Subject: Sorting grapple for our 18 to 25 t excavators

We rent out demolition machines and need a hydraulic sorting grapple with endless rotation. We would take 150 a year. Hirers sort rubble, beams and scrap with it, and they also pry and drag with it, whatever the manual says. It lives outdoors in dust and mud.

It must open to 2,000 mm over the cutting edges, be 1,000 mm wide across the shells and lift 4,600 kg. We want at least 50 kN at the edges when they meet, and closing in under 4 s. Rotation should reach 10 rpm and 3 kNm. Standing open on the ground, it may be 1,700 mm high at most. Its mass may be 1,600 kg, coupling parts included.

Our carriers have a CW40 wedge coupler, which needs 550 mm between the tool's cheeks and a hook for its 76 mm stub. Some will change to another coupler later, and the grapple must be able to follow. They supply two double-acting oil circuits: 350 bar at 80 L/min for the grip, and 150 bar at 24 L/min for rotation. Hose ports should be to ISO 9974, so that any hose shop can help us. A burst hose must not drop the load.

Our yard fitters must be able to renew worn edges with hand tools, grease everything with the tool on the carrier, and check the screws of the rotating joint without splitting the tool.

We aim at EUR 24,000 ex works. We understand that you have turning, milling and boring machines, plate cutting, rolls, a press brake and a welding shop, and that you buy from foundries, forges, gear cutters, heat treaters and hydraulics suppliers.

## Design

**What the grapple has to survive**

- Full grip: 50 kN at edges that hang about 0.77 m under the pivots, so 38.5 kNm on each shell.
- Payload: 4,600 × 9.81 = 45 kN.
- Prying: I assume that a 25 t carrier drags with 40 % of its weight, 98 kN at the edges. The rotating joint lies 1.1 m above the shut edges, so it sees about 110 kNm.
- One-sided grip: one shell meets a beam and does the work of both.

**Closing two shells in step**

1. *One cylinder lies between the shells.* It floats between a lever on each shell, 714 between pins when drawn in, and pushes both with the same force. The alternative is a cylinder for each shell. With the same dead length of 360 and half the stroke, each would be 534 long, and two in line do not fit in 714. Stood up from the pivots, they need 534 where the frame has 295, which lifts the tool to about 1,740, over the height limit. They also double the seals and valves, against the price.

2. *Bore 125, rod 70.* The lever arm is 138 open, rises to 154 on the way and falls to 112 shut, so the shut position decides.
   - Bore 110 gives 333 kN × 112 / 769 = 48 kN at the edges: too little.
   - Bore 140 needs 5.3 L for the 347 stroke, 4.0 s at 80 L/min: too slow.
   - Bore 125 gives 430 kN, 62 kN at the edges and 3.2 s.

3. *Two links keep the shells together.* They run from an eye 147 under the left pivot to the right lever pin, 836 long. Toothed segments would need a radius of 425 on pivots 850 apart, too large for the frame. With the links, both shells reach the middle after 69.6°.

**Levers and shells for hirers who pry**

4. *Levers, ears and cross tubes are of wear steel 450 HB.* The left levers, 30 thick, take the cylinder at 430,000 / (2 × 28 × 60) = 128 MPa pin pressure. I estimate 445 MPa at the edge of the eye, beyond S355. The cylinder turns a shell with at most 430 × 0.154 = 66 kNm. Half of this goes toward each end of the cross tube, 127 × 25: 95 MPa in shear, and about double in a one-sided grip.

5. *Each pivot has one through pin of 70.* In a full grip it carries 430 + 62 = 492 kN. Each of its two bronze bushes sees 246,000 / (70 × 80) = 44 MPa. Dust seals and an O-ring keep the grease in and the mud out.

6. *Shells are solid,* so that rubble does not fall through their backs. Sides are 20 thick and skins 10, both of wear steel; thicker skins would cost 12 kg for each millimetre. The skin lies 10 inside the sides' edges, which take the rubbing and leave a corner for the weld.

7. *Blades are bolted and reversible.* Ten M20 bolts go in from inside into threads in the blade, so no head is dragged over the ground. Welded edges would need a welder for each change.

8. *Stop blocks end the closing* with 3 between the blades. The piston then still has 6.7 to go, so that it does not reach the gland first while the blocks are new.

**Turning without end**

9. *A geared slewing ring and pinion, not a worm drive.* A worm locks, and prying would load its teeth without limit. Here a crossover relief valve opens at 170 bar and lets the frame slip.

10. *The motor has 410 cm³.* With 91 to 19 teeth, 3 kNm needs at least 325 cm³, and 10 rpm allows at most 476. At 150 bar, 410 gives 979 Nm × 0.85 × 4.79 × 0.95 = 3.8 kNm, at 11.6 rpm. The short motor has no bearings of its own. A pair of tapered roller bearings therefore carries the pinion's tooth force, 943 Nm / 0.057 m / cos 20° = 17.6 kN when it drives at 170 bar.

11. *The motor sits on the head.* Only the two grip lines then cross the turning joint; on the frame it would need four. The swivel's bottom block floats in a slot of the frame, with 1 play at each side, so prying does not reach the swivel.

12. *Ring screws.* At 110 kNm the worst of 24 M16 sees 4 × 110 / (24 × 0.49) = 37 kN, and the worst of 20 M20 sees 63 kN. Their preloads are near 125 and 170 kN. With the top cover off, most inner screws lie open; a few lie under the grip pipes, which come off for them, and the four at the rear lie under the adapter's rim and need a low wrench. The outer ones pass one by one under a plugged hole in the deck.

**Coupler and oil**

13. *The adapter is a bolted plate* with two cheeks, fourteen M20 and two dowels. Another coupler needs only another adapter. It is tilted 10°, low at the front.

14. *A load-holding valve sits directly on the cylinder's cap end,* the side that holds the load, so no hose lies between them. Opening drives 80 × 12,272 / 8,423 = 117 L/min out of that end, hence oil ways of 16. Ports are M27 × 2 for the grip and M18 × 1.5 for rotation.

**Making 150 a year**

- Plates: cut by laser or plasma, bent or rolled, and welded in jigs. Cast shells or levers would need patterns, and each change of size a new one.
- Pivot and lever bores: cut small and bored in line after welding, because welding pulls them out of line.
- Ring seats: milled after welding, 2 deep, so they also centre the ring.
- Pins, rod, swivel shaft, gland and caps: turned. Pinion: hobbed and case-hardened.
- Port blocks and swivel block: milled, with cross drillings closed by plugs.
- Bought: slewing ring, motor, valves, bearings, bushes, seals, hoses and couplings.

**Putting it together**

1. Weld, bore and paint frame, shells, head, hood and adapter. Press in bushes and seals.
2. Build the cylinder and pin it to the left shell. Lay the links in the frame.
3. Hang both shells. Swing them shut for the last lever pin, as its eye then stands outside the frame.
4. Bolt on blades and ring, then lower the head with its swivel.
5. Connect the inner hoses through the side hatches.
6. Fit pinion, motor, relief valve, hood and adapter.
7. Fit port blocks and supply hoses. Grease, bleed, and close the covers.

**Check against the brief**

- Opening 2,000: met; the edges' flat lands span 1,996 to 2,010.
- Shell width 1,000: met.
- Height 1,700: met, about 1,500 at the cheeks.
- Mass 1,600 kg: met on paper at 1,365 kg; thick plate may add some 75 kg. To be weighed.
- Payload 4,600 kg: to be proof-tested. It opens each shell with 9.6 kNm, against 48 kNm of grip.
- Edge force 50 kN: met on anything thicker than the 3 left between the blades, with 62 kN at the worst place, shut; an estimated 59 after pin friction.
- Closing under 4 s: met, 3.2 s.
- Rotation 3 kNm and 10 rpm: met, 3.8 kNm and 11.6 rpm, endless through the swivel.
- CW40 and later couplers: met, with 550 between the cheeks, a hook of 76 and a bolted adapter; the wedge's seat is still to be checked against the coupler's drawing.
- Oil supply and ISO 9974 ports: met, M27 × 2 for 350 bar at 80 L/min and M18 × 1.5 for 150 bar at 24 L/min.
- Burst hose: to be tested; no hose lies between the valve and the side that holds the load.
- Edges by hand tools: met, ten M20 hexagon bolts a blade.
- Greasing on the carrier: met. Lever pins are reached with the shells shut, the low link pin with them open.
- Ring screws without splitting the tool: met, with the tool off the coupler but its rotation hoses connected, to turn the joint. The two grip pipes in the head must come off for a few inner screws, and the four at the rear need a low wrench.
- Prying and dragging: not shown. The ring screws' loads stay under their preloads at 110 kNm, but the ring's maker must confirm its raceway for this, and shells, frame and adapter need a sum at 98 kN.
- Dust and mud: pins, ring and swivel have seals; their life is to be tested.
- EUR 24,000: not costed; parts and shop hours must be priced before release. The single cylinder, plate weldments and catalogue ring serve it.
- 150 a year: not shown; the same hours must be set against the shop's capacity.

Weak spots:

- In a one-sided grip I estimate 580 MPa at the lever eyes; to be tested, once their fatigue life is worked out. If it is short, the levers must be thicker.
- Of the piston's 6.7 reserve, shells and pins may take up 5.5 at full pressure, and worn stop blocks use up the rest. Still to be settled: more travel in the cylinder, or a wear limit for the blocks.
- Only a short motor fits under the hood, with about 5 to spare. Changing it means taking off adapter, hood and relief valve.
- Rotation has no friction brake; trapped oil holds it, but leaks past the motor. The buyer must say whether slow creep will do; if not, it needs a brake.

design.py (build123d, millimetres) builds the pieces and their assembly, and ends with product, the parts list, where each made piece names the folder of its shop programs. Its other words: bodies: what moves as one, the first standing still; joins: how the copies of a body hold; joints: a tree, each at 0 in the pose drawn; flexible: thin and springy; stops: copies that meet at the end of a range; loops: pins that close a linkage; couples: gears, screws, belts and cables; cables: drawn only; order: each copy with the way it comes from, and how far; show: about six seconds of the product at work; stands: false if it is held, hung or bolted down; mounted: what a wall, door or bench holds; part_of: the larger machine; digs: goes into the ground; carries: the load of its use; yearly: how many are made in a year; spec: the ratings, loads, sizes and flows of such a product; drives: what moves each axis; tools: tool points with their payload. Part 1 of 4:

FILE: design.py
"""Rotating sorting grapple, 2,000 mm opening and 1,000 mm wide, with an adapter for a CW40 wedge coupler."""
from math import acos, asin, atan2, cos, degrees, dist, hypot, pi, radians, sin, sqrt, tan

from build123d import *


def polar(r, angle, centre=(0, 0)):
    return centre[0] + r * cos(radians(angle)), centre[1] + r * sin(radians(angle))


def swung(point, angle):
    """A point of the right shell after it has closed by that angle."""
    return polar(hypot(*point), degrees(atan2(point[1], point[0])) - angle)


# ---------------------------------------------------------------- Axes and linkage
# Shell sizes are (outward, up) from the shell's pivot, with the shell open.
PIVOT_X, PIVOT_Z = 425, 665
SWING = 69.6
LEVER_EYE = (-68, 138)  # cylinder pin of each shell; on the right it carries the links too
LINK_EYE = (4, -147)  # left shell only; placed so that both shells reach the middle together
RIGHT_EYE = (PIVOT_X + LEVER_EYE[0], PIVOT_Z + LEVER_EYE[1])
LEFT_EYE = (-RIGHT_EYE[0], RIGHT_EYE[1])
LOW_EYE = (-PIVOT_X - LINK_EYE[0], PIVOT_Z + LINK_EYE[1])
LINK_LENGTH = dist(LOW_EYE, RIGHT_EYE)
LINK_ANGLE = degrees(atan2(RIGHT_EYE[1] - LOW_EYE[1], RIGHT_EYE[0] - LOW_EYE[0]))
STROKE = 2 * (swung(LEVER_EYE, SWING)[0] - LEVER_EYE[0])

# ---------------------------------------------------------------- Standard sizes
EDGE = 1  # lead-in chamfer
WELD_GAP = 0.3  # between a boss or tube and the plate that it is welded into
ROOT_FACE = 1.5  # left square at the foot of a weld groove
PRESS, LIGHT_PRESS, SEAL_PRESS = 0.08, 0.02, 0.3  # s6 for bushes; m6 for dowels and the bearing; a rubber seal in its bore
PLAY = 0.1  # pins in their bores
SQUEEZE = 1.6  # of a lip seal, on the diameter
DRILL_POINT = 140
RIM_STEP = 8  # degrees of a bend to each straight length of a sloping edge
PITCH = {8: 1.25, 10: 1.5, 12: 1.75, 16: 2, 20: 2.5}
CLEAR = {8: 9, 10: 11, 12: 13.5, 16: 17.5, 20: 22}
SOCKET_HEAD = {8: (13, 6), 10: (16, 8), 12: (18, 10), 16: (24, 14), 20: (30, 17)}  # ISO 4762: head, key
HEX_HEAD = {10: (16, 6.4), 12: (18, 7.5), 20: (30, 12.5)}  # ISO 4017: across flats, height
WASHER = {10: (10.5, 20, 2), 12: (13, 24, 2.5), 20: (21, 37, 3)}  # ISO 7089
PORT_L, PORT_S = (27, 2), (18, 1.5)  # ISO 9974 ports for grip and rotation: thread, pitch
STUD, SPOT_D = {PORT_L: 16, PORT_S: 12}, {PORT_L: 40, PORT_S: 30}  # length of a fitting's stud, and the spot face under it
OIL_WAY, MOTOR_WAY, GREASE_WAY = 16, 10, 9
NIPPLE_THREAD, NIPPLE_TAP = (10, 1), 10  # DIN 71412

# ---------------------------------------------------------------- Frame (heights from the pivots)
FRAME_TOP, FRAME_HALF_X, FRAME_HALF_Y = 295, 329, 300
TOP_T, SIDE_T, END_T, BELLY_T = 25, 25, 12, 12
SIDE_Y = 290  # outer face of a side plate
SLOPE, END_LENGTH = 30, 215
WINDOW_HALF, WINDOW_PEAK, WINDOW_SHOULDER, WINDOW_R = 208, 28, 48, 40
HUB_R = 70
BELLY_KNEE, BELLY_ANGLE, BELLY_END, BELLY_R = 200, 12, 385, 50
BELLY_Z = -HUB_R / cos(radians(BELLY_ANGLE)) - (PIVOT_X - BELLY_KNEE) * tan(radians(BELLY_ANGLE))
BELLY_NOTCH_X, BELLY_NOTCH_HALF = 175, 202  # the links pass here
BOSS_D, BOSS_COLLAR_D, BOSS_IN, BOSS_OUT = 116, 136, 235, 322
COVER_Z, COVER_SPAN, COVER_R, COVER_T, COVER_BOLT_R, HATCH_R = 89, 80, 128, 6, 111, 90
COVER_BOLTS = [(s * COVER_SPAN, u * COVER_BOLT_R) for s in (-1, 1) for u in (-1, 1)] + [(s * (COVER_SPAN + COVER_BOLT_R), 0) for s in (-1, 1)]
TOP_Z = PIVOT_Z + FRAME_TOP

# ---------------------------------------------------------------- Shells
SHELL_WIDTH, SHELL_SIDE_T = 1000, 20
SHELL_INSIDE = SHELL_WIDTH - 2 * SHELL_SIDE_T
TUBE_AT, TUBE_D = (116, 72), 127
TUBE_WALL = 25
TUBE_BEVEL = 15  # weld groove of 45 degrees at each end; the bead fills it
NOSE_AT, NOSE_R = (116, 70), 76
BACK_AT, BACK_R, BACK_LEAN = (240, -154), 300, 3
THROAT_AT, THROAT_R = (213, -206), 170
HEEL_AT, HEEL_R = (561, -514), 100
SKIN_T, SKIN_SUNK = 10, 10
BACK_START = polar(BACK_R, BACK_LEAN, BACK_AT)  # lip sizes run from here down the straight back
SEAT_FROM, SEAT_TO, SEAT_T, SEAT_BEVEL = 302, 492, 25, 20
SIDE_TIP = 496
BLADE_T, BLADE_H, BLADE_END_H, BLADE_STRAIGHT, BLADE_ROUND, BLADE_BEVEL = 25, 168, 140, 560, 12, 6
BLADE_TIP = (PIVOT_Z + BACK_START[1] + BLADE_BEVEL * sin(radians(BACK_LEAN))) / cos(radians(BACK_LEAN))
BLADE_AT = BLADE_TIP - BLADE_H / 2
BLADE_BOLT_COUNT, BLADE_BOLT_PITCH = 10, 100
BLADE_BOLTS = [(0, (k - (BLADE_BOLT_COUNT - 1) / 2) * BLADE_BOLT_PITCH) for k in range(BLADE_BOLT_COUNT)]
STOP_W, STOP_T = 110, 30
STOP_DEPTH = SEAT_T - SEAT_BEVEL + STOP_T / 2
STOP_FROM = SEAT_TO - STOP_T / 2
STOP_BACK = SEAT_BEVEL - STOP_T / 2  # cut off square over the edge of the seat's bevel: 28 from the blade bolts, for the socket
STOP_MITRE = SWING - BACK_LEAN  # its face stands upright when the shells are shut
STOP_TO = (PIVOT_X + swung(BACK_START, SWING)[0] - STOP_DEPTH * cos(radians(STOP_MITRE)) - PLAY) / sin(radians(STOP_MITRE))
TOE = 8  # blunt end of a plate on the tube
EAR_T, EAR_Y, EAR_R, EAR_TOES = 20, 338, 63, (125, 297)
EAR_BOSS_D, EAR_COLLAR_D, EAR_BOSS_IN, EAR_BOSS_OUT = 102, 120, 328, 370
LEVER_HUB_R, LEVER_EYE_R, LINK_EYE_R, LEVER_TOES = 62, 55, 52, (100, 280)
LINK_EAR_TOES = (125, 305)
FORK_IN, FORK_OUT = 108, 160  # a link lies between these
RIGHT_LEVER_T, LEFT_LEVER_T, OUTER_LEVER_T = 40, 30, 20
LINK_T, LINK_W, LINK_Y = 50, 50, (FORK_IN + FORK_OUT) / 2

# ---------------------------------------------------------------- Pins and bushes
PIVOT_D, PIN_D, BUSH_WALL = 70, 60, 5
PIVOT_SEAT, PIN_SEAT = PIVOT_D + 2 * BUSH_WALL, PIN_D + 2 * BUSH_WALL
PIVOT_BUSH_L, PIVOT_FLANGE_D, PIVOT_FLANGE_T, DUST_SEAL_L, PIVOT_RING = 75, 100, 5, 8, 7  # an O-ring round the flange shuts the outer gap
PIN_BUSH_L, PIN_SEAL_L, PIN_BUSH_SUNK = 40, 4, 5  # a dust seal lies in front of each bush
BUSH_PLAY, BUSH_GROOVE = 0.15, (6, 1.5)  # bore over size before pressing; width and depth of the grease grooves
PIVOT_HEAD_D, PIN_HEAD_D, HEAD_T, HEAD_FLAT, CAP_FLAT = 90, 76, 14, 7, 3
END_PLAY = 0.4  # under the head, and again under the cap
SHIM = (60.2, 75, 2)  # DIN 988; chosen 0 to 4 thick at assembly, to suit the levers as welded
CAP_THREAD, CAP_SPIGOT, CAP_HOLE = (36, 2), 36, 44
RECESS_D, RECESS, CROSS_WAY = 22, 13, 6
KEEPER_T, KEEPER_W, KEEPER_GAP = 12, 48, 0.8
# shank, head, half the grip, shim, distance of the grease outlets from the middle
PIVOT_PIN = (PIVOT_D, PIVOT_HEAD_D, EAR_BOSS_OUT, 0, BOSS_OUT + (PIVOT_FLANGE_T - PIVOT_BUSH_L) / 2)
LINK_PIN = (PIN_D, PIN_HEAD_D, FORK_OUT + OUTER_LEVER_T, SHIM[2], LINK_Y)
BASE_PIN = (PIN_D, PIN_HEAD_D, FORK_IN, SHIM[2], None)  # solid: its bushes are greased through the cylinder's eye

# ---------------------------------------------------------------- Cylinder (stations from the base pin)
BORE, BARREL_D, CAP_D, ROD_D, TRAVEL = 125, 155, 145, 70, 354  # the stop blocks meet, and the shells wind up, before the piston reaches the gland
EYE_D, BASE_EYE_FLAT, ROD_EYE_FLAT = 120, 48, 55
BASE_EYE_W, ROD_EYE_W = 2 * (FORK_IN - LEFT_LEVER_T) - 4, 2 * (FORK_IN - RIGHT_LEVER_T) - 4
PIN_TO_PIN = 2 * RIGHT_EYE[0]
BARREL_FROM, PISTON_FROM, PISTON_L, BARREL_TO, GLAND_TO = 122, 134, 58, 621, 633
PISTON_TO = PISTON_FROM + PISTON_L
GLAND_FROM = PISTON_TO + TRAVEL
SEAM_BORE, SEAM_ANGLE = BORE + 1, 30  # cap and barrel make a V of 60 degrees, welded through onto the cap's spigot
SEAM_ROOT_D = SEAM_BORE + 2 * ROOT_FACE
ROD_BEVEL = 20  # weld groove of 45 degrees at the rod's eye
POCKET_D, POCKET_FROM = 84, 80
CAP_PORT_AT, CAP_PORT_ANGLE, PORT_FLAT = 95, 28, 69
ROD_PORT_AT, PORT_BOSS_D, PORT_BOSS_L, PORT_ROOT_D, PORT_SEAT = 552, 44, 32, 25, 76  # the boss is bevelled to its root and welded through
GLAND_NOSE_TO, GLAND_THREAD, GLAND_THREAD_FROM = 562, (135, 2), 590
ROD_THREAD, ROD_FROM, SPIGOT_D = (42, 2), 90, 50
NUT_AF, NUT_T = 65, 42  # DIN 985
# grooves: diameter, from, to
WEAR_GROOVES = [(122, 141, 151), (122, 177, 187)]
PISTON_GROOVE, SPIGOT_GROOVE = (110, 158.5, 169.5), (45.2, 160, 167)
GLAND_GROOVE, ROD_SEAL_GROOVE = (117, 566, 574), (80, 603, 613)
WIPER_GROOVE, WIPER_MOUTH, WIPER_H = (78, 626, 631), 75.5, 8  # ISO 6195 A: the wiper's lip stands out through the mouth
BACK_UP_T = 1.5
BARREL_RELIEF = (GLAND_THREAD[0] + 0.6, 583, 589)
GLAND_RELIEF = (GLAND_THREAD[0] - 3, BARREL_TO - 5, BARREL_TO)
ROD_RELIEF = (ROD_THREAD[0] - 3, PISTON_FROM - 3, PISTON_FROM + 2)
SPANNER_HOLES, SPANNER_D = [polar(57, 45 + 90 * k) for k in range(4)], 10
VALVE_L, VALVE_W, VALVE_H, VALVE_STEP, VALVE_FOOT, PILOT_PIPE, PILOT_STUB = 130, 40, 62, 55, 12, 8, 18  # load-holding valve on the cap's port

# ---------------------------------------------------------------- Rotator
MODULE, RING_TEETH, PINION_TEETH, BACKLASH = 6, 91, 19, 0.4
PINION_Y = MODULE * (RING_TEETH + PINION_TEETH) / 2
RING_TRACK, RING_BORE, RING_PILOT, RING_OUTER_H, RING_FACE, RING_STEP, RING_SEAT = 430, 300, 520, 62, 50, 12, 2
OUTER_BOLT_R, OUTER_BOLT_COUNT, INNER_BOLT_R, INNER_BOLT_COUNT = 245, 24, 175, 20
RING_OUTER_BOLTS = [polar(OUTER_BOLT_R, 360 * (k + 0.5) / OUTER_BOLT_COUNT) for k in range(OUTER_BOLT_COUNT)]
RING_INNER_BOLTS = [polar(INNER_BOLT_R, 360 * (k + 0.5) / INNER_BOLT_COUNT) for k in range(INNER_BOLT_COUNT)]
RING_GREASE = polar(200, 144)
ACCESS_AT = polar(OUTER_BOLT_R, -60)  # plugged hole in the deck: turning the frame brings each outer screw under it
RING_Z = TOP_Z - RING_SEAT
PINION_Z, PINION_FACE, PINION_LAND_D, PINION_THREAD = 972, 49, 60, (50, 1.5)
BEARING, BEARING_CUPS = (50, 80, 44), 35  # matched pair of tapered roller bearings 32010 X, back to back; width over the cups
SHOULDER_BORE = 77  # of housing and spacer: the 32010 X's abutment at the thin face of its cup, clear of rollers and cage
BEARING_NUT, TAB_WASHER_T, KEYWAY = (68, 8), 1.2, (8, 2.5)  # DIN 70852 nut, locked by a DIN 70952 washer
PINION_SEAL = (70, 5)
HOUSING_D, HOUSING_W, HOUSING_T, HOUSING_PILOT, HOUSING_SPIGOT, HOUSING_LIP, HOUSING_R = 190, 142, 31, 130, 42, 3, 15
MOTOR_PILOT, MOTOR_PILOT_L, MOTOR_BOLTS = 125, 8, [polar(80, 45 + 90 * k) for k in range(4)]  # ISO 3019-2, 125 B4
MOTOR_SEAL = (132.6, 2.4)  # recess for an O-ring 125 x 3: the motor's leak oil lubricates spline and bearings
MOTOR_D, MOTOR_CAP_D, MOTOR_L, MOTOR_FLANGE_T, MOTOR_FACE, MOTOR_PORT_Z = 136, 100, 177, 18, 72, 120  # short motor, with no bearings of its own
SPLINE_TEETH, SPLINE_PITCH_D, SPLINE_D, SPLINE_ROOT_D, HUB_BORE_D, SPLINE_PLAY = 16, 33.87, 36, 31, 32.15, 0.12  # ANSI B92.1, 16 teeth 12/24
CARDAN_L, SPLINE_L, HUB_DEPTH = 46, 40, 48
LOCK_WASHER = (13, 19.5, 2)
RELIEF_SIZE, RELIEF_PORT_X = (90, 44, 70), 20
RELIEF_BOLTS = [(s * 26, u * 25) for s in (-1, 1) for u in (-1, 1)]

# ---------------------------------------------------------------- Head
BASE_Z, BASE_T, BASE_R = 1040, 25, 327
DECK_Z = BASE_Z + BASE_T
BASE_NOSE = [(115, 290), (115, 395), (72, 425)]
LOCK_R, LOCK_ANGLE, LOCK_EAR_R, LOCK_D, LOCK_BLOCK_T = 342, -34, 28, 22, 35
LOCK_HOLES = [polar(LOCK_R, LOCK_ANGLE + turn) for turn in (0, 180)]
GUARD_R, GUARD_T, GUARD_H, NOSE_HALF = 322, 8, 74, 96
GUARD_GAP = degrees(asin(NOSE_HALF / (GUARD_R - GUARD_T)))
FLOOR_T, FLOOR_R = 4, 284  # shuts the nose under the pinion, up to the ring's teeth
GREASE_BOSS_D, GREASE_BOSS_L, GREASE_COLLAR_D, GREASE_COLLAR_L, GREASE_HOLE = 20, 30, 30, 16, 20.5
WALL_GREASE, NOSE_GREASE = (140, 113), (340, 40)  # raceway: along the left rear wall and up it; teeth: y and up the nose
WALL_T, WALL_X, WALL_R, WALL_ARC, WALL_CORNER_R = 15, 218, 300, 37, 60
PAD_T, PAD_X, PAD_FROM, PAD_TO, PAD_SPOT = 29.5, 230, -70, 110, 1  # 30 plate, ground outside and spot-faced inside
REAR_END = (108, 268)
HOOD_T, HOOD_HALF, HOOD_FROM, HOOD_TO, HOOD_Z, HOOD_SLOPE = 5, 108, 276, 420, 1272, 8
HOOD_BOLT = (319, 1106)
LUG_W, LUG_H, LUG_T = 40, 60, 20  # welded with the hood as their gauge
MOTOR_Z = DECK_Z + HOUSING_T
PINION_END_Z = MOTOR_Z - MOTOR_PILOT_L - 0.5
BEARING_Z = PINION_END_Z - 0.3 - BEARING_NUT[1] - TAB_WASHER_T - BEARING[2]
CUPS_Z = BEARING_Z + (BEARING[2] - BEARING_CUPS) / 2
BLOCK_T, BLOCK_W, BLOCK_H, BLOCK_Z, BLOCK_PORT, BLOCK_SCREW = 60, 110, 110, 1147, 24, 45
BLOCK_SCREWS = [polar(BLOCK_SCREW, 90 * k) for k in range(4)]
PLUG_RECESS, SEAL_RECESS, SCREW_RECESS = (24, 5), (24, 2.4), (15, 9)
GRIP_Z, TURN_Z = BLOCK_Z - BLOCK_PORT, BLOCK_Z + BLOCK_PORT

# ---------------------------------------------------------------- Swivel (heights from the deck)
SWIVEL_D, SWIVEL_BODY_D, SWIVEL_FLANGE_D, SWIVEL_FLANGE_T, SWIVEL_PILOT, SWIVEL_PILOT_L, SWIVEL_H = 70, 150, 204, 15, 110, 6, 122
SWIVEL_PORTS, SWIVEL_FLAT, SWIVEL_TURN = (46, 86), 72, -105
SWIVEL_SEALS = [(80, z - 3, z + 3) for z in (26, 66, 106)]
SWIVEL_CHANNELS = [(60, z - 9, z + 9) for z in SWIVEL_PORTS]
RAMP_L, RAMP_ANGLE = 4.5, 20  # at both edges of a channel, so that the seals ride over it
SWIVEL_BOLTS = [polar(88, 45 + 90 * k) for k in range(4)]
SWIVEL_FOOT_D, SWIVEL_FOOT, SWIVEL_WAY_Y, SWIVEL_FLOAT, SWIVEL_CAP_T, THRUST_T = 90, -70, 17, 0.2, 10, 2
SWIVEL_CAP_SCREWS, FOOT_SCREWS = [(-20, 0), (20, 0)], [(s * 25, u * 21) for s in (-1, 1) for u in (-1, 1)]
FOOT_DOWELS = [(-29, 0), (29, 0)]  # these turn the shaft against the drag of its seals
FOOT_W, FOOT_L, FOOT_H, FOOT_PORT_Y, FOOT_PLAY = 84, 260, 50, 95, 2
FOOT_Z = DECK_Z + SWIVEL_FOOT - FOOT_H

# ---------------------------------------------------------------- Adapter (in its own tilted plane)
ADAPTER_Z, ADAPTER_TILT, ADAPTER_T, FLANGE_T = 1292, 10, 30, 25
ADAPTER_FRONT, ADAPTER_REAR, TONGUE_HALF = -378, 280, 260
FLANGE_FRONT, FLANGE_REAR, FLANGE_HALF = -360, 268, 255
WING_FRONT, WING_HALF = -360, 330
ADAPTER_SCREWS = [(x, y) for y in (-330, 225) for x in (-230, *[80 * k for k in range(-2, 3)], 230)]
LID_Y, LID_W, LID_L, LID_R, LID_T = -49, 456, 468, 50, 6
LID_BOLTS = [(s * x, LID_Y + u * y) for x, y in ((97, 217), (207, 101)) for s in (-1, 1) for u in (-1, 1)]
OPENING_W, OPENING_R, OPENING_FRONT, OPENING_REAR, FLANGE_OPENING_REAR = 386, 50, -245, 147, 192
MOTOR_NOTCH = (80, 247)
DOWEL_D, DOWEL_L, DOWELS = 12, 40, [(s * 215, LID_Y) for s in (-1, 1)]
CHEEK_T, CHEEK_GAP, WEDGE_PAD_T = 40, 550, 30  # CW40 coupler: 550 between the cheeks
CHEEK_PLAY = 1.6  # its feet stand clear of the plate's ends, for the round corners that the torch leaves
HOOK_AT, HOOK_R = (230, 97), 38  # seat for the stub of the CW40 coupler
ARCH_AT, ARCH_R = (-36, 50), 72
WEDGE_PAD = [(-368, 150), (-362, 90), (-335, 65), (-275, 100), (-300, 168)]
TYPE_PLATE, TYPE_PLATE_AT = (88, 48, 1), (-182, 53)

# ---------------------------------------------------------------- Hoses
THICK_HOSE, THIN_HOSE = (19, 32, 47, 41, 12), (10, 17, 27, 24, 22)  # bore, bare, over the guard, between its turns, pitch
THICK_END_L, THIN_END_L, FITTING_L, FERRULE = 75, 60, 40, 24
INNER_HOSE_D, BENT_TUBE_D, BENT_R, BENT_END_L, GREASE_FITTING_L = 24, 22, 32, 56, 22
BENT_TURNS = (-16, 157, 98, -65)  # of the bent ends at the swivel's block, front and rear, at the valve and at the tee
THICK_COUPLING_L, THIN_COUPLING_L = 160, 115
HOSE_X = PAD_X + BLOCK_T / 2
THICK_Y, THIN_Y = BLOCK_W / 2 + THICK_END_L, BLOCK_W / 2 + THIN_END_L
# the points that each supply hose runs through, and the way that its coupling points
OPEN_HOSE = ([(-HOSE_X, THICK_Y, GRIP_Z), (-256, 270, 1129), (-232, 385, 1177), (-195, 450, 1251), (-148, 485, 1330), (-92, 468, 1400), (-20, 391, 1446),
              (45, 255, 1465), (82, 98, 1438), (100, -7, 1403), (123, -127, 1363), (153, -230, 1329), (187, -310, 1299), (220, -368, 1275)], (9, -13, -5))
SHUT_HOSE = ([(HOSE_X, THICK_Y, GRIP_Z), (258, 290, 1127), (230, 403, 1160), (172, 466, 1225), (90, 456, 1305), (-1, 388, 1356), (-90, 290, 1388),
              (-165, 180, 1385), (-208, 60, 1358), (-218, -50, 1340), (-216, -156, 1322), (-209, -262, 1299), (-197, -352, 1273)], (3, -15, -4))
LEFT_TURN_HOSE = ([(-HOSE_X, THIN_Y, TURN_Z), (-252, 210, 1175), (-216, 320, 1215), (-160, 384, 1269), (-70, 399, 1305), (30, 371, 1312), (120, 328, 1334),
                   (190, 250, 1366), (228, 100, 1347), (250, -100, 1312), (258, -270, 1280), (260, -374, 1243)], (0, -4, -3))
RIGHT_TURN_HOSE = ([(HOSE_X, THIN_Y, TURN_Z), (258, 210, 1173), (226, 320, 1188), (155, 405, 1221), (53, 452, 1259), (-46, 442, 1309), (-122, 385, 1344),
                    (-182, 320, 1364), (-230, 245, 1373), (-253, 100, 1354), (-258, -100, 1312), (-259, -265, 1281), (-260, -372, 1245)], (0, -4, -3))


# ================================================================ Sketch helpers
def facing_up(face):
    return face if face.normal_at().Z > 0 else -face


def belt(*wheels):
    """The outline that runs counter-clockwise round circles (x, y, r). r = 0 is a corner, r < 0 a hollow."""
    runs = []
    for (x0, y0, r0), (x1, y1, r1) in zip(wheels, wheels[1:] + wheels[:1]):
        out = degrees(atan2(y1 - y0, x1 - x0) - acos((r0 - r1) / hypot(x1 - x0, y1 - y0)))
        runs.append((polar(r0, out, (x0, y0)), polar(r1, out, (x1, y1)), out))
    with BuildSketch() as sketch:
        with BuildLine():
            for (start, end, out), following, wheel in zip(runs, runs[1:] + runs[:1], wheels[1:] + wheels[:1]):
                Line(start, end)
                if wheel[2]:
                    TangentArc(end, following[0], tangent=polar(1, out + 90))
        make_face()
    return sketch.sketch


def rounded(*corners):
    """A polygon through corners (x, y), or (x, y, r) where one is rounded."""
    with BuildSketch() as sketch:
        with BuildLine():
            Polyline(*[c[:2] for c in corners], close=True)
        make_face()
        for x, y, r in [c for c in corners if len(c) == 3]:
            fillet(sketch.vertices().sort_by_distance((x, y, 0))[0], r)
    return facing_up(sketch.face())


def both_sides(half):
    """Corners of the +x half, followed by their mirror images."""
    return [*half, *[(-c[0], *c[1:]) for c in reversed(half) if c[0]]]


def stepped(*steps, inside=False, edge=EDGE):
    """Points (r, z) along turned steps (d, from, to), with their edges chamfered. A gap between two steps is a taper."""
    sign, points = -1 if inside else 1, []
    for before, (d, z0, z1), after in zip([None, *steps], steps, [*steps[1:], None]):
        ends = []
        for other, z, way in ((before, z0, 1), (after, z1, -1)):
            rise = edge if other is None else sign * (d - other[0]) / 2 * (z in other[1:])
            c = min(edge, max(rise, 0)) if d else 0
            ends.append([(d / 2 - sign * c, z), (d / 2, z + way * c)])
        points += ends[0] + ends[1][::-1]
    return [p for p, q in zip(points, [None, *points]) if q is None or dist(p, q) > 1e-6]


def section(outside, inside=None):
    """The half section of a turned piece, to revolve about Z."""
    inside = inside or [(0, outside[0][1]), (0, outside[-1][1])]
    return Plane.XZ * rounded(*outside, *reversed(inside))


def band(d0, d1, z0, z1):
    """The half section of a plain ring or groove."""
    return Plane.XZ * rounded((d0 / 2, z0), (d1 / 2, z0), (d1 / 2, z1), (d0 / 2, z1))


def folds(corners):
    """Each bend of a plate whose outer face runs through corners (x, y, r), turning left: centre, outer radius, direction of its start, angle."""
    found = []
    for a, (x, y, r), b in zip(corners, corners[1:-1], corners[2:]):
        coming, going = degrees(atan2(y - a[1], x - a[0])), degrees(atan2(b[1] - y, b[0] - x))
        angle = (going - coming) % 360
        found.append((polar(r / cos(radians(angle / 2)), coming + angle / 2 + 90, (x, y)), r, coming - 90, angle))
    return found


def stations(corners, step=360):
    """Places along a bent plate's outer face, each with the direction of its outward normal."""
    bends = folds(corners)
    found = [(corners[0], bends[0][2])]
    for centre, r, start, angle in bends:
        count = int(angle // step) + 1
        found += [(polar(r, start + angle * k / count, centre), start + angle * k / count) for k in range(count + 1)]
    return found + [(corners[-1], found[-1][1])]


def strip(corners, t):
    """The section of a bent plate."""
    places = stations(corners)
    with BuildSketch() as sketch:
        with BuildLine():
            for depth in (0, t):
                for (p, out), (q, next_out) in zip(places, places[1:]):
                    ends = polar(-depth, out, p), polar(-depth, next_out, q)
                    if abs((next_out - out + 180) % 360 - 180) < 1e-6:
                        Line(*ends)
                    else:
                        TangentArc(*ends, tangent=polar(1, out + 90))
            for p, out in (places[0], places[-1]):
                Line(p, polar(-t, out, p))
        make_face()
    return facing_up(sketch.face())


def rim(corners, t, height):
    """Stations of a bent wall with the height of its square-cut edge, which touches a sloping plate."""
    return [(p, out, min(height(p[1]), height(polar(-t, out, p)[1]))) for p, out in stations(corners, RIM_STEP)]


def above_rim(corners, t, height):
    """Sections to loft through: all that lies above the edge of such a wall."""
    places = rim(corners, t, height)
    for k, near, way in ((0, 1, -90), (-1, -2, 90)):
        (p, out, h), (q, _, g) = places[k], places[near]
        places[k] = (polar(1, out + way, p), out, h + (h - g) / dist(p, q))
    return [Face(Wire.make_polygon([(*polar(r, out, p), h + up) for r, up in ((2, 0), (-t - 2, 0), (-t - 2, 120), (2, 120))])) for p, out, h in places]


def drilled(d, depth, point=DRILL_POINT):
    """The half section of a blind hole whose mouth is at the origin, drilled toward -Z."""
    return Plane.XZ * rounded((0, 0), (d / 2, 0), (d / 2, -depth), (0, -depth - d / 2 / tan(radians(point / 2))))


def drilling(at, along, *steps):
    """A stepped hole from a point along a direction. Steps: ("drill", "flat" or "ream", d, depth), ("tap", d, depth, pitch)."""
    return {"at": at, "along": along, "steps": steps}


def tapped(at, along, d, depth, pitch=None, *more):
    pitch = pitch or PITCH[d]
    return drilling(at, along, ("drill", round(d - pitch + 0.001, 1), depth + 3 * pitch), ("tap", d, depth, pitch), *more)


def port(at, along, size, *more):
    return tapped(at, along, size[0], STUD[size] + 2 * size[1], size[1], *more)


def spot(hole, size):
    """The room over a port's spot face."""
    return drilling(hole["at"], -Vector(hole["along"]), ("flat", SPOT_D[size], 10))


def nipple_hole(at, along, depth):
    return drilling(at, along, ("drill", GREASE_WAY, depth), ("tap", NIPPLE_THREAD[0], NIPPLE_TAP, NIPPLE_THREAD[1]))


def holes(drillings):
    """The solids that these drillings take away."""
    found = []
    for hole in drillings:
        mouth = Plane(hole["at"], z_dir=-Vector(hole["along"]))
        for kind, d, depth, *_ in hole["steps"]:
            with BuildPart() as cut:
                revolve(drilled(d, depth, DRILL_POINT if kind == "drill" else 180), Axis.Z)
            found.append(mouth * cut.part)
    return found


def gear_outline(teeth):
    """An involute wheel with a tooth on +X."""
    pitch_r = MODULE * teeth / 2
    base_r, root_r, tip_r = pitch_r * cos(radians(20)), pitch_r - 1.25 * MODULE, pitch_r + MODULE

    def half(r):
        lean = acos(min(base_r / r, 1))
        return 90 / teeth + degrees(tan(radians(20)) - radians(20) - tan(lean) + lean - BACKLASH / 4 / pitch_r)

    low_r = max(base_r, root_r)
    radii = [low_r + (tip_r - low_r) * f for f in (0, 0.1, 0.3, 0.6, 1)]
    root_fillet = MODULE / 2 * (low_r > root_r)
    blend = asin(root_fillet / (root_r + root_fillet))
    flank_r, foot = (root_r + root_fillet) * cos(blend), half(low_r) + degrees(blend)
    with BuildLine() as tooth:
        for side in (-1, 1):
            Spline(*[polar(r, side * half(r)) for r in radii])
            if root_fillet:
                Line(polar(flank_r, side * half(low_r)), polar(low_r, side * half(low_r)))
                RadiusArc(polar(flank_r, side * half(low_r)), polar(root_r, side * foot), side * root_fillet)
        RadiusArc(polar(tip_r, -half(tip_r)), polar(tip_r, half(tip_r)), -tip_r)
        RadiusArc(polar(root_r, foot), polar(root_r, 360 / teeth - foot), -root_r)
    return facing_up(Face(Wire([edge.rotate(Axis.Z, 360 * k / teeth) for k in range(teeth) for edge in tooth.edges()])))


def rims_of(part, *diameters):
    """The edges of the bores of these diameters."""
    return [e for e in part.edges().filter_by(GeomType.CIRCLE) if e.is_closed and any(abs(2 * e.radius - d) < 0.01 for d in diameters)]


DOWN, UP = (0, 0, -1), (0, 0, 1)


# ================================================================ Frame
def on_slope(down, depth=0):
    """A point of the frame's sloping end: so far below the top plate, and so deep under the surface."""
    return polar(-depth, SLOPE, polar(TOP_T / cos(radians(SLOPE)) + down, SLOPE - 90, (FRAME_HALF_X, FRAME_TOP)))


SIDE_TAPS = [(x, COVER_Z + y) for x, y in COVER_BOLTS]


def make_frame_side():
    knee = (BELLY_KNEE - BELLY_R * tan(radians(BELLY_ANGLE / 2)), BELLY_Z + BELLY_R, BELLY_R)
    corners = [(*p, 0) for p in (on_slope(END_LENGTH), on_slope(END_LENGTH, END_T), on_slope(-END_T * tan(radians(SLOPE)), END_T))]
    with BuildPart() as side:
        extrude(belt(*both_sides([knee, (PIVOT_X, 0, HUB_R), *corners])), SIDE_T, UP)
        with BuildSketch():
            with Locations((0, COVER_Z)):
                SlotCenterToCenter(2 * COVER_SPAN, 2 * HATCH_R)
            with Locations((-PIVOT_X, 0), (PIVOT_X, 0)):
                Circle(BOSS_D / 2 + WELD_GAP)
            with Locations(*SIDE_TAPS):
                Circle(12 / 2)
        extrude(amount=SIDE_T, mode=Mode.SUBTRACT)
    return side.part


TOP_FOOT_X = on_slope(0)[0]


def make_frame_top():
    with BuildPart() as top:
        with BuildSketch(Plane.XZ):
            Polygon((-TOP_FOOT_X, 0), (TOP_FOOT_X, 0), (FRAME_HALF_X, TOP_T), (-FRAME_HALF_X, TOP_T), align=None)
        extrude(amount=FRAME_HALF_Y, both=True)
        revolve(band(RING_TRACK - 10, RING_PILOT, TOP_T - RING_SEAT, TOP_T), Axis.Z, mode=Mode.SUBTRACT)  # seat and pilot of the ring
        with BuildSketch():
            Rectangle(FOOT_W + FOOT_PLAY, FOOT_L + 10)  # takes the swivel's bottom block along
            with Locations(*RING_OUTER_BOLTS):
                Circle(16 / 2)
            with Locations(*LOCK_HOLES):
                Circle(LOCK_D / 2)
        extrude(amount=TOP_T, mode=Mode.SUBTRACT)
    return top.part


def make_frame_end():
    half = [(0, WINDOW_PEAK, 400), (WINDOW_HALF, WINDOW_SHOULDER, WINDOW_R), (WINDOW_HALF, END_LENGTH), (FRAME_HALF_Y, END_LENGTH), (FRAME_HALF_Y, 0)]
    with BuildPart() as end:
        extrude(rounded(*both_sides(half)), END_T)
    return end.part


BELLY_KNEE_OUT = (BELLY_KNEE + BELLY_T * tan(radians(BELLY_ANGLE / 2)), BELLY_Z - BELLY_T)
BELLY_TIP = polar((BELLY_END - BELLY_KNEE) / cos(radians(BELLY_ANGLE)), BELLY_ANGLE, BELLY_KNEE_OUT)
BELLY_PATH = both_sides([(-BELLY_TIP[0], BELLY_TIP[1]), (-BELLY_KNEE_OUT[0], BELLY_KNEE_OUT[1], BELLY_R + BELLY_T)])


def make_belly():
    with BuildPart() as belly:
        extrude(strip(BELLY_PATH, BELLY_T), FRAME_HALF_Y, both=True)
        with Locations((-BELLY_NOTCH_X, 0, 0)):
            Box(BELLY_END, 400, 2 * BELLY_NOTCH_HALF, align=(Align.MAX, Align.CENTER, Align.CENTER), mode=Mode.SUBTRACT)
    return belly.part


FRAME_BOSS = (stepped((BOSS_D, BOSS_IN - SIDE_Y, 0), (BOSS_COLLAR_D, 0, BOSS_OUT - SIDE_Y)), stepped((PIVOT_SEAT, BOSS_IN - SIDE_Y, BOSS_OUT - SIDE_Y), inside=True))


def make_frame_boss():
    with BuildPart() as boss:
        revolve(section(*FRAME_BOSS), Axis.Z)
    return boss.part


def make_side_cover():
    with BuildPart() as cover:
        with BuildSketch():
            SlotCenterToCenter(2 * COVER_SPAN, 2 * COVER_R)
            with Locations(*COVER_BOLTS):
                Circle(CLEAR[12] / 2, mode=Mode.SUBTRACT)
        extrude(amount=COVER_T)
    return cover.part


# ================================================================ Shells
def on_back(down, depth=0):
    return polar(-depth, BACK_LEAN, polar(down, BACK_LEAN - 90, BACK_START))


def make_shell_side():
    with BuildPart() as side:
        extrude(belt((*BACK_AT, BACK_R), (*NOSE_AT, NOSE_R), (*THROAT_AT, -THROAT_R), (*HEEL_AT, HEEL_R), (*on_back(SIDE_TIP), 0)), SHELL_SIDE_T, UP)
    return side.part


SKIN_R = BACK_R - SKIN_SUNK
SKIN_TOP = BACK_AT[1] + SKIN_R
SKIN_PATH = [on_back(SEAT_FROM, SKIN_SUNK), (BACK_AT[0] + SKIN_R * tan(radians(45 - BACK_LEAN / 2)), SKIN_TOP, SKIN_R),
             (TUBE_AT[0] + sqrt((TUBE_D / 2) ** 2 - (SKIN_TOP - SKIN_T - TUBE_AT[1]) ** 2), SKIN_TOP)]


def make_skin():
    with BuildPart() as skin:
        extrude(strip(SKIN_PATH, SKIN_T), SHELL_INSIDE / 2, both=True)
    return skin.part


def make_cross_tube():
    with BuildPart() as tube:
        with BuildSketch():
            Circle(TUBE_D / 2)
            Circle(TUBE_D / 2 - TUBE_WALL, mode=Mode.SUBTRACT)
        extrude(amount=SHELL_INSIDE / 2, both=True)
        chamfer(rims_of(tube.part, TUBE_D), TUBE_BEVEL)
    return tube.part


def make_blade_seat():
    top, tip = SEAT_FROM - BLADE_AT, SEAT_TO - BLADE_AT
    with BuildPart() as seat:
        with BuildSketch(Plane.XZ):
            Polygon((top, 0), (tip, 0), (tip, SEAT_T - SEAT_BEVEL), (tip - SEAT_BEVEL, SEAT_T), (top, SEAT_T), align=None)
        extrude(amount=SHELL_INSIDE / 2, both=True)
        with Locations(*BLADE_BOLTS):
            Hole(CLEAR[20] / 2)
    return seat.part


def blade_outline():
    with BuildSketch() as outline:
        with BuildLine():
            for s in (-1, 1):
                Line((s * BLADE_H / 2, -BLADE_STRAIGHT / 2), (s * BLADE_H / 2, BLADE_STRAIGHT / 2))
                Line((-BLADE_END_H / 2, s * SHELL_WIDTH / 2), (BLADE_END_H / 2, s * SHELL_WIDTH / 2))
                for u in (-1, 1):
                    TangentArc((s * BLADE_H / 2, u * BLADE_STRAIGHT / 2), (s * BLADE_END_H / 2, u * SHELL_WIDTH / 2), tangent=(0, u))
        make_face()
    return outline.sketch


def make_blade():
    """Reversible: both long edges are rounded outside and bevelled inside."""
    with BuildPart() as blade:
        extrude(blade_outline(), BLADE_T, UP)
        lips = [e for e in blade.edges() if abs(e.center().X) > BLADE_END_H / 2 - 1]
        fillet([e for e in lips if e.center().Z > BLADE_T - 1], BLADE_ROUND)
        chamfer([e for e in blade.edges() if e.bounding_box().max.Z < 0.1 and abs(e.center().X) > BLADE_END_H / 2 - 1], BLADE_BEVEL)
        with Locations(*BLADE_BOLTS):
            Hole(20 / 2)
    return blade.part


def make_stop_block():
    """One end fits the seat's bevel, the other meets its twin when the shells are shut."""
    h, length = STOP_T / 2, STOP_TO - STOP_FROM
    lean = h / tan(radians(STOP_MITRE))
    with BuildPart() as block:
        with BuildSketch(Plane.XZ):
            Polygon((-STOP_BACK, -h), (length - lean, -h), (length + lean, h), (h, h), (-STOP_BACK, -STOP_BACK), align=None)
        extrude(amount=STOP_W / 2, both=True)
    return block.part


def saddle_bevel(t):
    """Depth of the 45 degree grooves on both sides of a lever that is welded through. The beads fill them"""
    return t / 2 - ROOT_FACE


def saddle_plate(t, toes, wheels, bores, lead_in=True, welded_through=False):
    """A plate that stands on the cross tube and reaches round its eyes."""
    first, last = [(*polar(TUBE_D / 2 + TOE, angle, TUBE_AT), 0) for angle in toes]
    with BuildPart() as plate:
        with BuildSketch():
            add(belt(first, *wheels, last))
            with Locations(TUBE_AT):
                Circle(TUBE_D / 2, mode=Mode.SUBTRACT)
            for at, d in bores:
                with Locations(at):
                    Circle(d / 2, mode=Mode.SUBTRACT)
        extrude(amount=t, dir=UP)
        if lead_in:
            chamfer(rims_of(plate.part, PIVOT_D, PIN_D), EDGE)
        if welded_through:
            r, depth = TUBE_D / 2, saddle_bevel(t)
            with Locations(TUBE_AT):
                with Locations(Plane.XY, Plane.XY.offset(t).rotated((180, 0, 0))):
                    Cone(r + depth, r, depth, align=(Align.CENTER, Align.CENTER, Align.MIN), mode=Mode.SUBTRACT)
    return plate.part


HUB, UPPER, LOWER = (0, 0, LEVER_HUB_R), (*LEVER_EYE, LEVER_EYE_R), (*LINK_EYE, LINK_EYE_R)
HUB_BORE, UPPER_BORE, LOWER_BORE = ((0, 0), PIVOT_D), (LEVER_EYE, PIN_D), (LINK_EYE, PIN_D)


def make_ear():
    return saddle_plate(EAR_T, EAR_TOES, [(0, 0, EAR_R)], [((0, 0), EAR_BOSS_D + 2 * WELD_GAP)], lead_in=False)


def make_right_lever():
    return saddle_plate(RIGHT_LEVER_T, LEVER_TOES, [UPPER, HUB], [HUB_BORE, UPPER_BORE], welded_through=True)


def make_right_outer_lever():
    return saddle_plate(OUTER_LEVER_T, LEVER_TOES, [UPPER, HUB], [HUB_BORE, UPPER_BORE])


def make_left_lever():
    return saddle_plate(LEFT_LEVER_T, (LEVER_TOES[0], LINK_EAR_TOES[1] - 25), [UPPER, LOWER], [HUB_BORE, UPPER_BORE, LOWER_BORE], welded_through=True)


def make_link_ear():
    return saddle_plate(OUTER_LEVER_T, LINK_EAR_TOES, [HUB, LOWER], [HUB_BORE, LOWER_BORE])


EAR_BOSS = (stepped((EAR_COLLAR_D, EAR_BOSS_IN - EAR_Y, 0), (EAR_BOSS_D, 0, EAR_BOSS_OUT - EAR_Y)), stepped((PIVOT_D, EAR_BOSS_IN - EAR_Y, EAR_BOSS_OUT - EAR_Y), inside=True))


def make_ear_boss():
    with BuildPart() as boss:
        revolve(section(*EAR_BOSS), Axis.Z)
    return boss.part


def make_keeper():
    """Lies against the flat of a pin's head, so that the pin turns with the shell."""
    flat = PIVOT_HEAD_D / 2 - HEAD_FLAT + KEEPER_GAP
    with BuildPart() as keeper:
        with BuildSketch():
            with Locations((0, -flat)):
                Circle(EAR_BOSS_D / 2 - EDGE)
            Rectangle(KEEPER_W, KEEPER_W, align=(Align.CENTER, Align.MIN), mode=Mode.INTERSECT)
        extrude(amount=KEEPER_T)
    return keeper.part


def make_link():
    with BuildPart() as link:
        with BuildSketch() as outline:
            Rectangle(LINK_LENGTH, LINK_W, align=(Align.MIN, Align.CENTER))
            with Locations((0, 0), (LINK_LENGTH, 0)):
                Circle(LINK_EYE_R)
            fillet([v for v in outline.vertices() if abs(abs(v.Y) - LINK_W / 2) < 0.01], 80)
            with Locations((0, 0), (LINK_LENGTH, 0)):
                Circle(PIN_SEAT / 2, mode=Mode.SUBTRACT)
        extrude(amount=LINK_T)
        chamfer(rims_of(link.part, PIN_SEAT), EDGE)
    return link.part


# ================================================================ Pins
def pin_length(size):
    return 2 * (size[2] + END_PLAY) + size[3]


def pin_outside(size):
    return stepped((size[0] - PLAY, -pin_length(size), 0), (size[1], 0, HEAD_T))


def nipple_seat(way, top=HEAD_T):
    """The sunk seat of a grease nipple in a head, and its grease way."""
    return drilling((0, 0, top), DOWN, ("flat", RECESS_D, RECESS), ("drill", GREASE_WAY, way), ("tap", NIPPLE_THREAD[0], RECESS + 9, NIPPLE_THREAD[1]))


def pin_drillings(size):
    """The thread for the cap, then the grease ways from both ends. Their outlets lie across the load when the shells are shut."""
    d, _, half, shim, outlet = size
    tail = (0, 0, -pin_length(size)), UP, ("flat", CAP_THREAD[0] - CAP_THREAD[1], CAP_HOLE)
    tap = ("tap", CAP_THREAD[0], CAP_SPIGOT + 4, CAP_THREAD[1])
    if not outlet:
        return [drilling(*tail, tap)]
    middle, way = -half - END_PLAY, half - outlet + 5
    return [drilling(*tail, ("drill", GREASE_WAY, way + shim), tap), nipple_seat(HEAD_T + way),
            *[drilling((d / 2, 0, middle + s * outlet), (-1, 0, 0), ("drill", CROSS_WAY, d / 2)) for s in (-1, 1)]]


def headed_pin(size):
    with BuildPart() as pin:
        revolve(section(pin_outside(size)), Axis.Z)
        with Locations((0, size[1] / 2 - HEAD_FLAT, 0)):
            Box(size[1], HEAD_FLAT, HEAD_T, align=(Align.CENTER, Align.MIN, Align.MIN), mode=Mode.SUBTRACT)
        add(holes(pin_drillings(size)), mode=Mode.SUBTRACT)
    return pin.part


def make_pivot_pin():
    return headed_pin(PIVOT_PIN)


def make_link_pin():
    return headed_pin(LINK_PIN)


def make_base_pin():
    return headed_pin(BASE_PIN)


CAP_RELIEF = (CAP_THREAD[0] - 3, -5, 0)


def cap_outside(d):
    return stepped((CAP_THREAD[0], -CAP_SPIGOT, 0), (d, 0, HEAD_T), edge=1.5)


def end_cap(d, greased=True):
    """Screws into the tail of a pin, and has six flats for the spanner."""
    with BuildPart() as cap:
        revolve(section(cap_outside(d)), Axis.Z)
        revolve(band(CAP_RELIEF[0], d, *CAP_RELIEF[1:]), Axis.Z, mode=Mode.SUBTRACT)
        with PolarLocations(d / 2 - CAP_FLAT, 6):
            Box(CAP_FLAT, d, HEAD_T, align=(Align.MIN, Align.CENTER, Align.MIN), mode=Mode.SUBTRACT)
        if greased:
            add(holes([nipple_seat(HEAD_T + CAP_SPIGOT)]), mode=Mode.SUBTRACT)
    return cap.part


def make_pivot_cap():
    return end_cap(PIVOT_HEAD_D)


def make_pin_cap():
    return end_cap(PIN_HEAD_D)


def make_base_cap():
    return end_cap(PIN_HEAD_D, greased=False)


# ================================================================ Cylinder
def eye_section(width):
    return stepped((EYE_D, -width / 2, width / 2)), stepped((PIN_SEAT, -width / 2, width / 2), inside=True)


EYE_GREASE = nipple_hole((0, EYE_D / 2, 0), (0, -1, 0), EYE_D / 2 - PIN_SEAT / 2 + 3)


def cylinder_eye(width, flat):
    with BuildPart() as eye:
        revolve(section(*eye_section(width)), Axis.Z)
        with Locations((flat, 0, 0)):
            Box(EYE_D, EYE_D, width, align=(Align.MIN, Align.CENTER, Align.CENTER), mode=Mode.SUBTRACT)
        add(holes([EYE_GREASE]), mode=Mode.SUBTRACT)
    return eye.part


def make_base_eye():
    return cylinder_eye(BASE_EYE_W, BASE_EYE_FLAT)


def make_rod_eye():
    return cylinder_eye(ROD_EYE_W, ROD_EYE_FLAT)


def seam(d, way):
    """One side of the weld groove between cap and barrel, from its root out to the diameter d."""
    return [(SEAM_ROOT_D / 2, BARREL_FROM), (d / 2, BARREL_FROM + way * (d - SEAM_ROOT_D) / 2 * tan(radians(SEAM_ANGLE)))]


# The base eye's round makes a flare groove with the cap's face along each side of its flat.
CYLINDER_CAP = ([*stepped((CAP_D, BASE_EYE_FLAT, BARREL_FROM))[:2], *seam(CAP_D, -1)[::-1], (SEAM_BORE / 2 - PLAY, BARREL_FROM), *stepped((SEAM_BORE - 2 * PLAY, BARREL_FROM, PISTON_FROM))[2:]],
                stepped((0, BASE_EYE_FLAT, POCKET_FROM), (POCKET_D, POCKET_FROM, PISTON_FROM), inside=True))
CAP_PORT = drilling((PORT_FLAT, 0, CAP_PORT_AT), (-1, 0, 0), ("drill", PORT_L[0] - PORT_L[1], PORT_FLAT - POCKET_D / 2 + 4), ("tap", PORT_L[0], STUD[PORT_L] + 4, PORT_L[1]))


def make_cylinder_cap():
    with BuildPart() as cap:
        revolve(section(*CYLINDER_CAP), Axis.Z)
        add(holes([spot(CAP_PORT, PORT_L), CAP_PORT]), mode=Mode.SUBTRACT)
    return cap.part


BARREL = ([*seam(BARREL_D, 1), *stepped((BARREL_D, BARREL_FROM, BARREL_TO))[2:]],
          [(SEAM_BORE / 2, BARREL_FROM), (SEAM_BORE / 2, PISTON_FROM + 3),
           *stepped((BORE, PISTON_FROM + 5, BARREL_RELIEF[1] - 6), (GLAND_THREAD[0] - GLAND_THREAD[1], BARREL_RELIEF[1], BARREL_TO), inside=True, edge=1.5)[1:]])
BARREL_SEAT = drilling((BARREL_D / 2, 0, ROD_PORT_AT), (-1, 0, 0), ("flat", PORT_ROOT_D + 5, BARREL_D / 2 - PORT_SEAT))
BARREL_PORT = drilling((PORT_SEAT, 0, ROD_PORT_AT), (-1, 0, 0), ("drill", OIL_WAY, PORT_SEAT - BORE / 2 + 2))

def make_barrel():
    with BuildPart() as barrel:
        revolve(section(*BARREL), Axis.Z)
        revolve(band(BORE, *BARREL_RELIEF), Axis.Z, mode=Mode.SUBTRACT)
        revolve(band(BORE, GLAND_THREAD[0], BARREL_RELIEF[2], BARREL_TO), Axis.Z, mode=Mode.SUBTRACT)
        add(holes([BARREL_SEAT, BARREL_PORT]), mode=Mode.SUBTRACT)
    return barrel.part


PORT_BOSS = [(PORT_ROOT_D / 2, 0), (PORT_BOSS_D / 2, (PORT_BOSS_D - PORT_ROOT_D) / 2), *stepped((PORT_BOSS_D, 0, PORT_BOSS_L))[2:]]


def short_port(at, size, way, t):
    """A port that is drilled no deeper than its tap needs, with its oil way on through the thickness t."""
    tap = STUD[size] + 2 * size[1]
    return drilling(at, DOWN, ("drill", way, t), ("drill", size[0] - size[1], tap + 1.5 * size[1] + 0.5), ("tap", size[0], tap, size[1]))


BOSS_PORT = short_port((0, 0, PORT_BOSS_L), PORT_L, OIL_WAY, PORT_BOSS_L)


def make_port_boss():
    with BuildPart() as boss:
        revolve(section(PORT_BOSS), Axis.Z)
        add(holes([BOSS_PORT]), mode=Mode.SUBTRACT)
    return boss.part


GLAND = (stepped((BORE - 12, GLAND_FROM, GLAND_NOSE_TO), (BORE - PLAY, GLAND_NOSE_TO, GLAND_THREAD_FROM), (GLAND_THREAD[0], GLAND_THREAD_FROM, BARREL_TO), (BARREL_D, BARREL_TO, GLAND_TO), edge=1.5),
         stepped((ROD_D, GLAND_FROM, WIPER_GROOVE[1]), (WIPER_MOUTH, WIPER_GROOVE[1], GLAND_TO), inside=True, edge=0.5))
GLAND_HOLES = [drilling((*at, GLAND_TO), DOWN, ("drill", SPANNER_D, 9)) for at in SPANNER_HOLES]


def make_gland():
    with BuildPart() as gland:
        revolve(section(*GLAND), Axis.Z)
        for d, z0, z1 in (GLAND_GROOVE, GLAND_RELIEF):
            revolve(band(d, BARREL_D, z0, z1), Axis.Z, mode=Mode.SUBTRACT)
        for groove in (ROD_SEAL_GROOVE, WIPER_GROOVE):
            revolve(band(0, *groove), Axis.Z, mode=Mode.SUBTRACT)
        add(holes(GLAND_HOLES), mode=Mode.SUBTRACT)
    return gland.part


PISTON = (stepped((BORE - 0.6, PISTON_FROM, PISTON_TO)), stepped((SPIGOT_D, PISTON_FROM, PISTON_TO), inside=True))


def make_piston():
    with BuildPart() as piston:
        revolve(section(*PISTON), Axis.Z)
        for d, z0, z1 in (*WEAR_GROOVES, PISTON_GROOVE):
            revolve(band(d, BORE, z0, z1), Axis.Z, mode=Mode.SUBTRACT)
    return piston.part


ROD_TO = PIN_TO_PIN - ROD_EYE_FLAT
ROD = [*stepped((ROD_THREAD[0], ROD_FROM, ROD_RELIEF[2]), (SPIGOT_D - PLAY, ROD_RELIEF[2], PISTON_TO), (ROD_D - PLAY, PISTON_TO, ROD_TO), edge=1.5)[:-2],
       ((ROD_D - PLAY) / 2, ROD_TO - ROD_BEVEL), ((ROD_D - PLAY) / 2 - ROD_BEVEL, ROD_TO)]


def make_piston_rod():
    with BuildPart() as rod:
        revolve(section(ROD), Axis.Z)
        for d, z0, z1 in (ROD_RELIEF, SPIGOT_GROOVE):
            revolve(band(d, ROD_D, z0, z1), Axis.Z, mode=Mode.SUBTRACT)
    return rod.part


# ================================================================ Head
def ceiling(y):
    """Height of the head flange's underside above the deck."""
    return ADAPTER_Z - (ADAPTER_T + FLANGE_T) / cos(radians(ADAPTER_TILT)) + y * tan(radians(ADAPTER_TILT)) - DECK_Z


def lock_ear():
    with BuildSketch() as ear:
        with Locations(polar(LOCK_R - LOCK_EAR_R, LOCK_ANGLE)):
            SlotCenterToCenter(2 * LOCK_EAR_R, 2 * LOCK_EAR_R, rotation=LOCK_ANGLE)
    return ear.sketch


BASE_TAPS = [*[swung(p, -SWIVEL_TURN) for p in SWIVEL_BOLTS], *[(x, PINION_Y + y) for x, y in MOTOR_BOLTS]]
BASE_GREASE = nipple_hole((*RING_GREASE, BASE_T), DOWN, BASE_T)
BASE_ACCESS = drilling((*ACCESS_AT, BASE_T), DOWN, ("drill", PORT_L[0] - PORT_L[1], BASE_T), ("tap", PORT_L[0], BASE_T, PORT_L[1]))


def make_head_base():
    with BuildPart() as base:
        with BuildSketch() as outline:
            Circle(BASE_R)
            add(rounded(*both_sides([BASE_NOSE[0], *[(*c, 20) for c in BASE_NOSE[1:]]])))
            add(lock_ear())
            fillet([v for v in outline.vertices() if abs(hypot(v.X, v.Y) - BASE_R) < 0.01 and abs(v.Y) > 1], 15)
            Circle(SWIVEL_PILOT / 2, mode=Mode.SUBTRACT)
            with Locations((0, PINION_Y)):
                Circle(HOUSING_PILOT / 2, mode=Mode.SUBTRACT)
            for places, d in ((RING_INNER_BOLTS, CLEAR[20]), (BASE_TAPS, 12), (LOCK_HOLES[:1], LOCK_D)):
                with Locations(*places):
                    Circle(d / 2, mode=Mode.SUBTRACT)
        extrude(amount=BASE_T, dir=UP)
        chamfer([e for e in rims_of(base.part, SWIVEL_PILOT, HOUSING_PILOT) if e.center().Z > 1], EDGE)
        revolve(band(RING_BORE - 4, RING_TRACK - 2, 0, RING_SEAT), Axis.Z, mode=Mode.SUBTRACT)  # seat and pilot of the ring
        add(holes([BASE_GREASE, BASE_ACCESS]), mode=Mode.SUBTRACT)
    return base.part


def make_ring_guard():
    with BuildPart() as guard:
        revolve(band(2 * (GUARD_R - GUARD_T), 2 * GUARD_R, 0, GUARD_H), Axis.Z, 360 - 2 * GUARD_GAP)
    return guard.part


NOSE_PATH = both_sides([(NOSE_HALF, (GUARD_R - GUARD_T) * cos(radians(GUARD_GAP)) - 2), (NOSE_HALF, 378, 18), (55, 408, 18)])
NOSE_HOLE = drilling((-NOSE_HALF, *NOSE_GREASE), (1, 0, 0), ("drill", GREASE_HOLE, GUARD_T))


def make_guard_nose():
    with BuildPart() as nose:
        extrude(strip(NOSE_PATH, GUARD_T), GUARD_H)
        add(holes([NOSE_HOLE]), mode=Mode.SUBTRACT)
    return nose.part


def make_nose_floor():
    with BuildPart() as floor:
        with BuildSketch():
            add(rounded(*both_sides([(NOSE_HALF, FLOOR_R / 2), *NOSE_PATH[1:3]])))
            offset(amount=-GUARD_T)
            Circle(FLOOR_R, mode=Mode.SUBTRACT)
        extrude(amount=FLOOR_T, dir=UP)
    return floor.part


GREASE_BOSS = stepped((GREASE_BOSS_D, -GREASE_BOSS_L, 0), (GREASE_COLLAR_D, 0, GREASE_COLLAR_L))
GREASE_BOSS_HOLES = [nipple_seat(GREASE_COLLAR_L + GREASE_BOSS_L / 2, GREASE_COLLAR_L), nipple_hole((0, 0, -GREASE_BOSS_L), UP, GREASE_BOSS_L / 2 + 1)]


def make_grease_boss():
    """Welded through a wall; its collar guards the nipple."""
    with BuildPart() as boss:
        revolve(section(GREASE_BOSS), Axis.Z)
        add(holes(GREASE_BOSS_HOLES), mode=Mode.SUBTRACT)
    return boss.part


def make_lock_block():
    with BuildPart() as block:
        with BuildSketch():
            add(lock_ear())
            Circle(GUARD_R, mode=Mode.SUBTRACT)
            with Locations(LOCK_HOLES[0]):
                Circle(LOCK_D / 2, mode=Mode.SUBTRACT)
        extrude(amount=LOCK_BLOCK_T, dir=UP)
    return block.part


WALL_APEX = -WALL_R / cos(radians(WALL_ARC))
WALL_PATH = both_sides([(-WALL_X, PAD_FROM), (-WALL_X, WALL_APEX + WALL_X * tan(radians(WALL_ARC)), WALL_CORNER_R), (0, WALL_APEX, WALL_R)])


def make_front_wall():
    with BuildPart() as wall:
        extrude(strip(WALL_PATH, WALL_T), ceiling(0))
        loft(above_rim(WALL_PATH, WALL_T, ceiling), ruled=True, mode=Mode.SUBTRACT)
    return wall.part


REAR_START = (PAD_X - PAD_T, PAD_TO)  # inner face of a rear wall, from here to the hood
REAR_LENGTH = dist(REAR_START, REAR_END)
REAR_ANGLE = degrees(atan2(REAR_END[1] - REAR_START[1], REAR_END[0] - REAR_START[0]))


def rear_wall(*grease):
    with BuildPart() as wall:
        with BuildSketch():
            add(rounded((0, 0), (REAR_LENGTH, 0), (REAR_LENGTH, ceiling(REAR_END[1])), (0, ceiling(REAR_START[1]))))
            for place in grease:
                with Locations(place):
                    Circle(GREASE_HOLE / 2, mode=Mode.SUBTRACT)
        extrude(amount=WALL_T)
    return wall.part


def make_rear_wall():
    return rear_wall()


def make_left_rear_wall():
    return rear_wall(WALL_GREASE)


# A pad lies with its inner face up; x runs toward the back on the left one, toward the front on the right one.
PAD_PORTS = {size: short_port((0, z - DECK_Z, PAD_T - PAD_SPOT), size, way, PAD_T - PAD_SPOT) for z, size, way in ((GRIP_Z, PORT_L, OIL_WAY), (TURN_Z, PORT_S, MOTOR_WAY))}
PAD_TAPS = [tapped((x, BLOCK_Z - DECK_Z + y, 0), UP, 8, 17) for x, y in BLOCK_SCREWS]
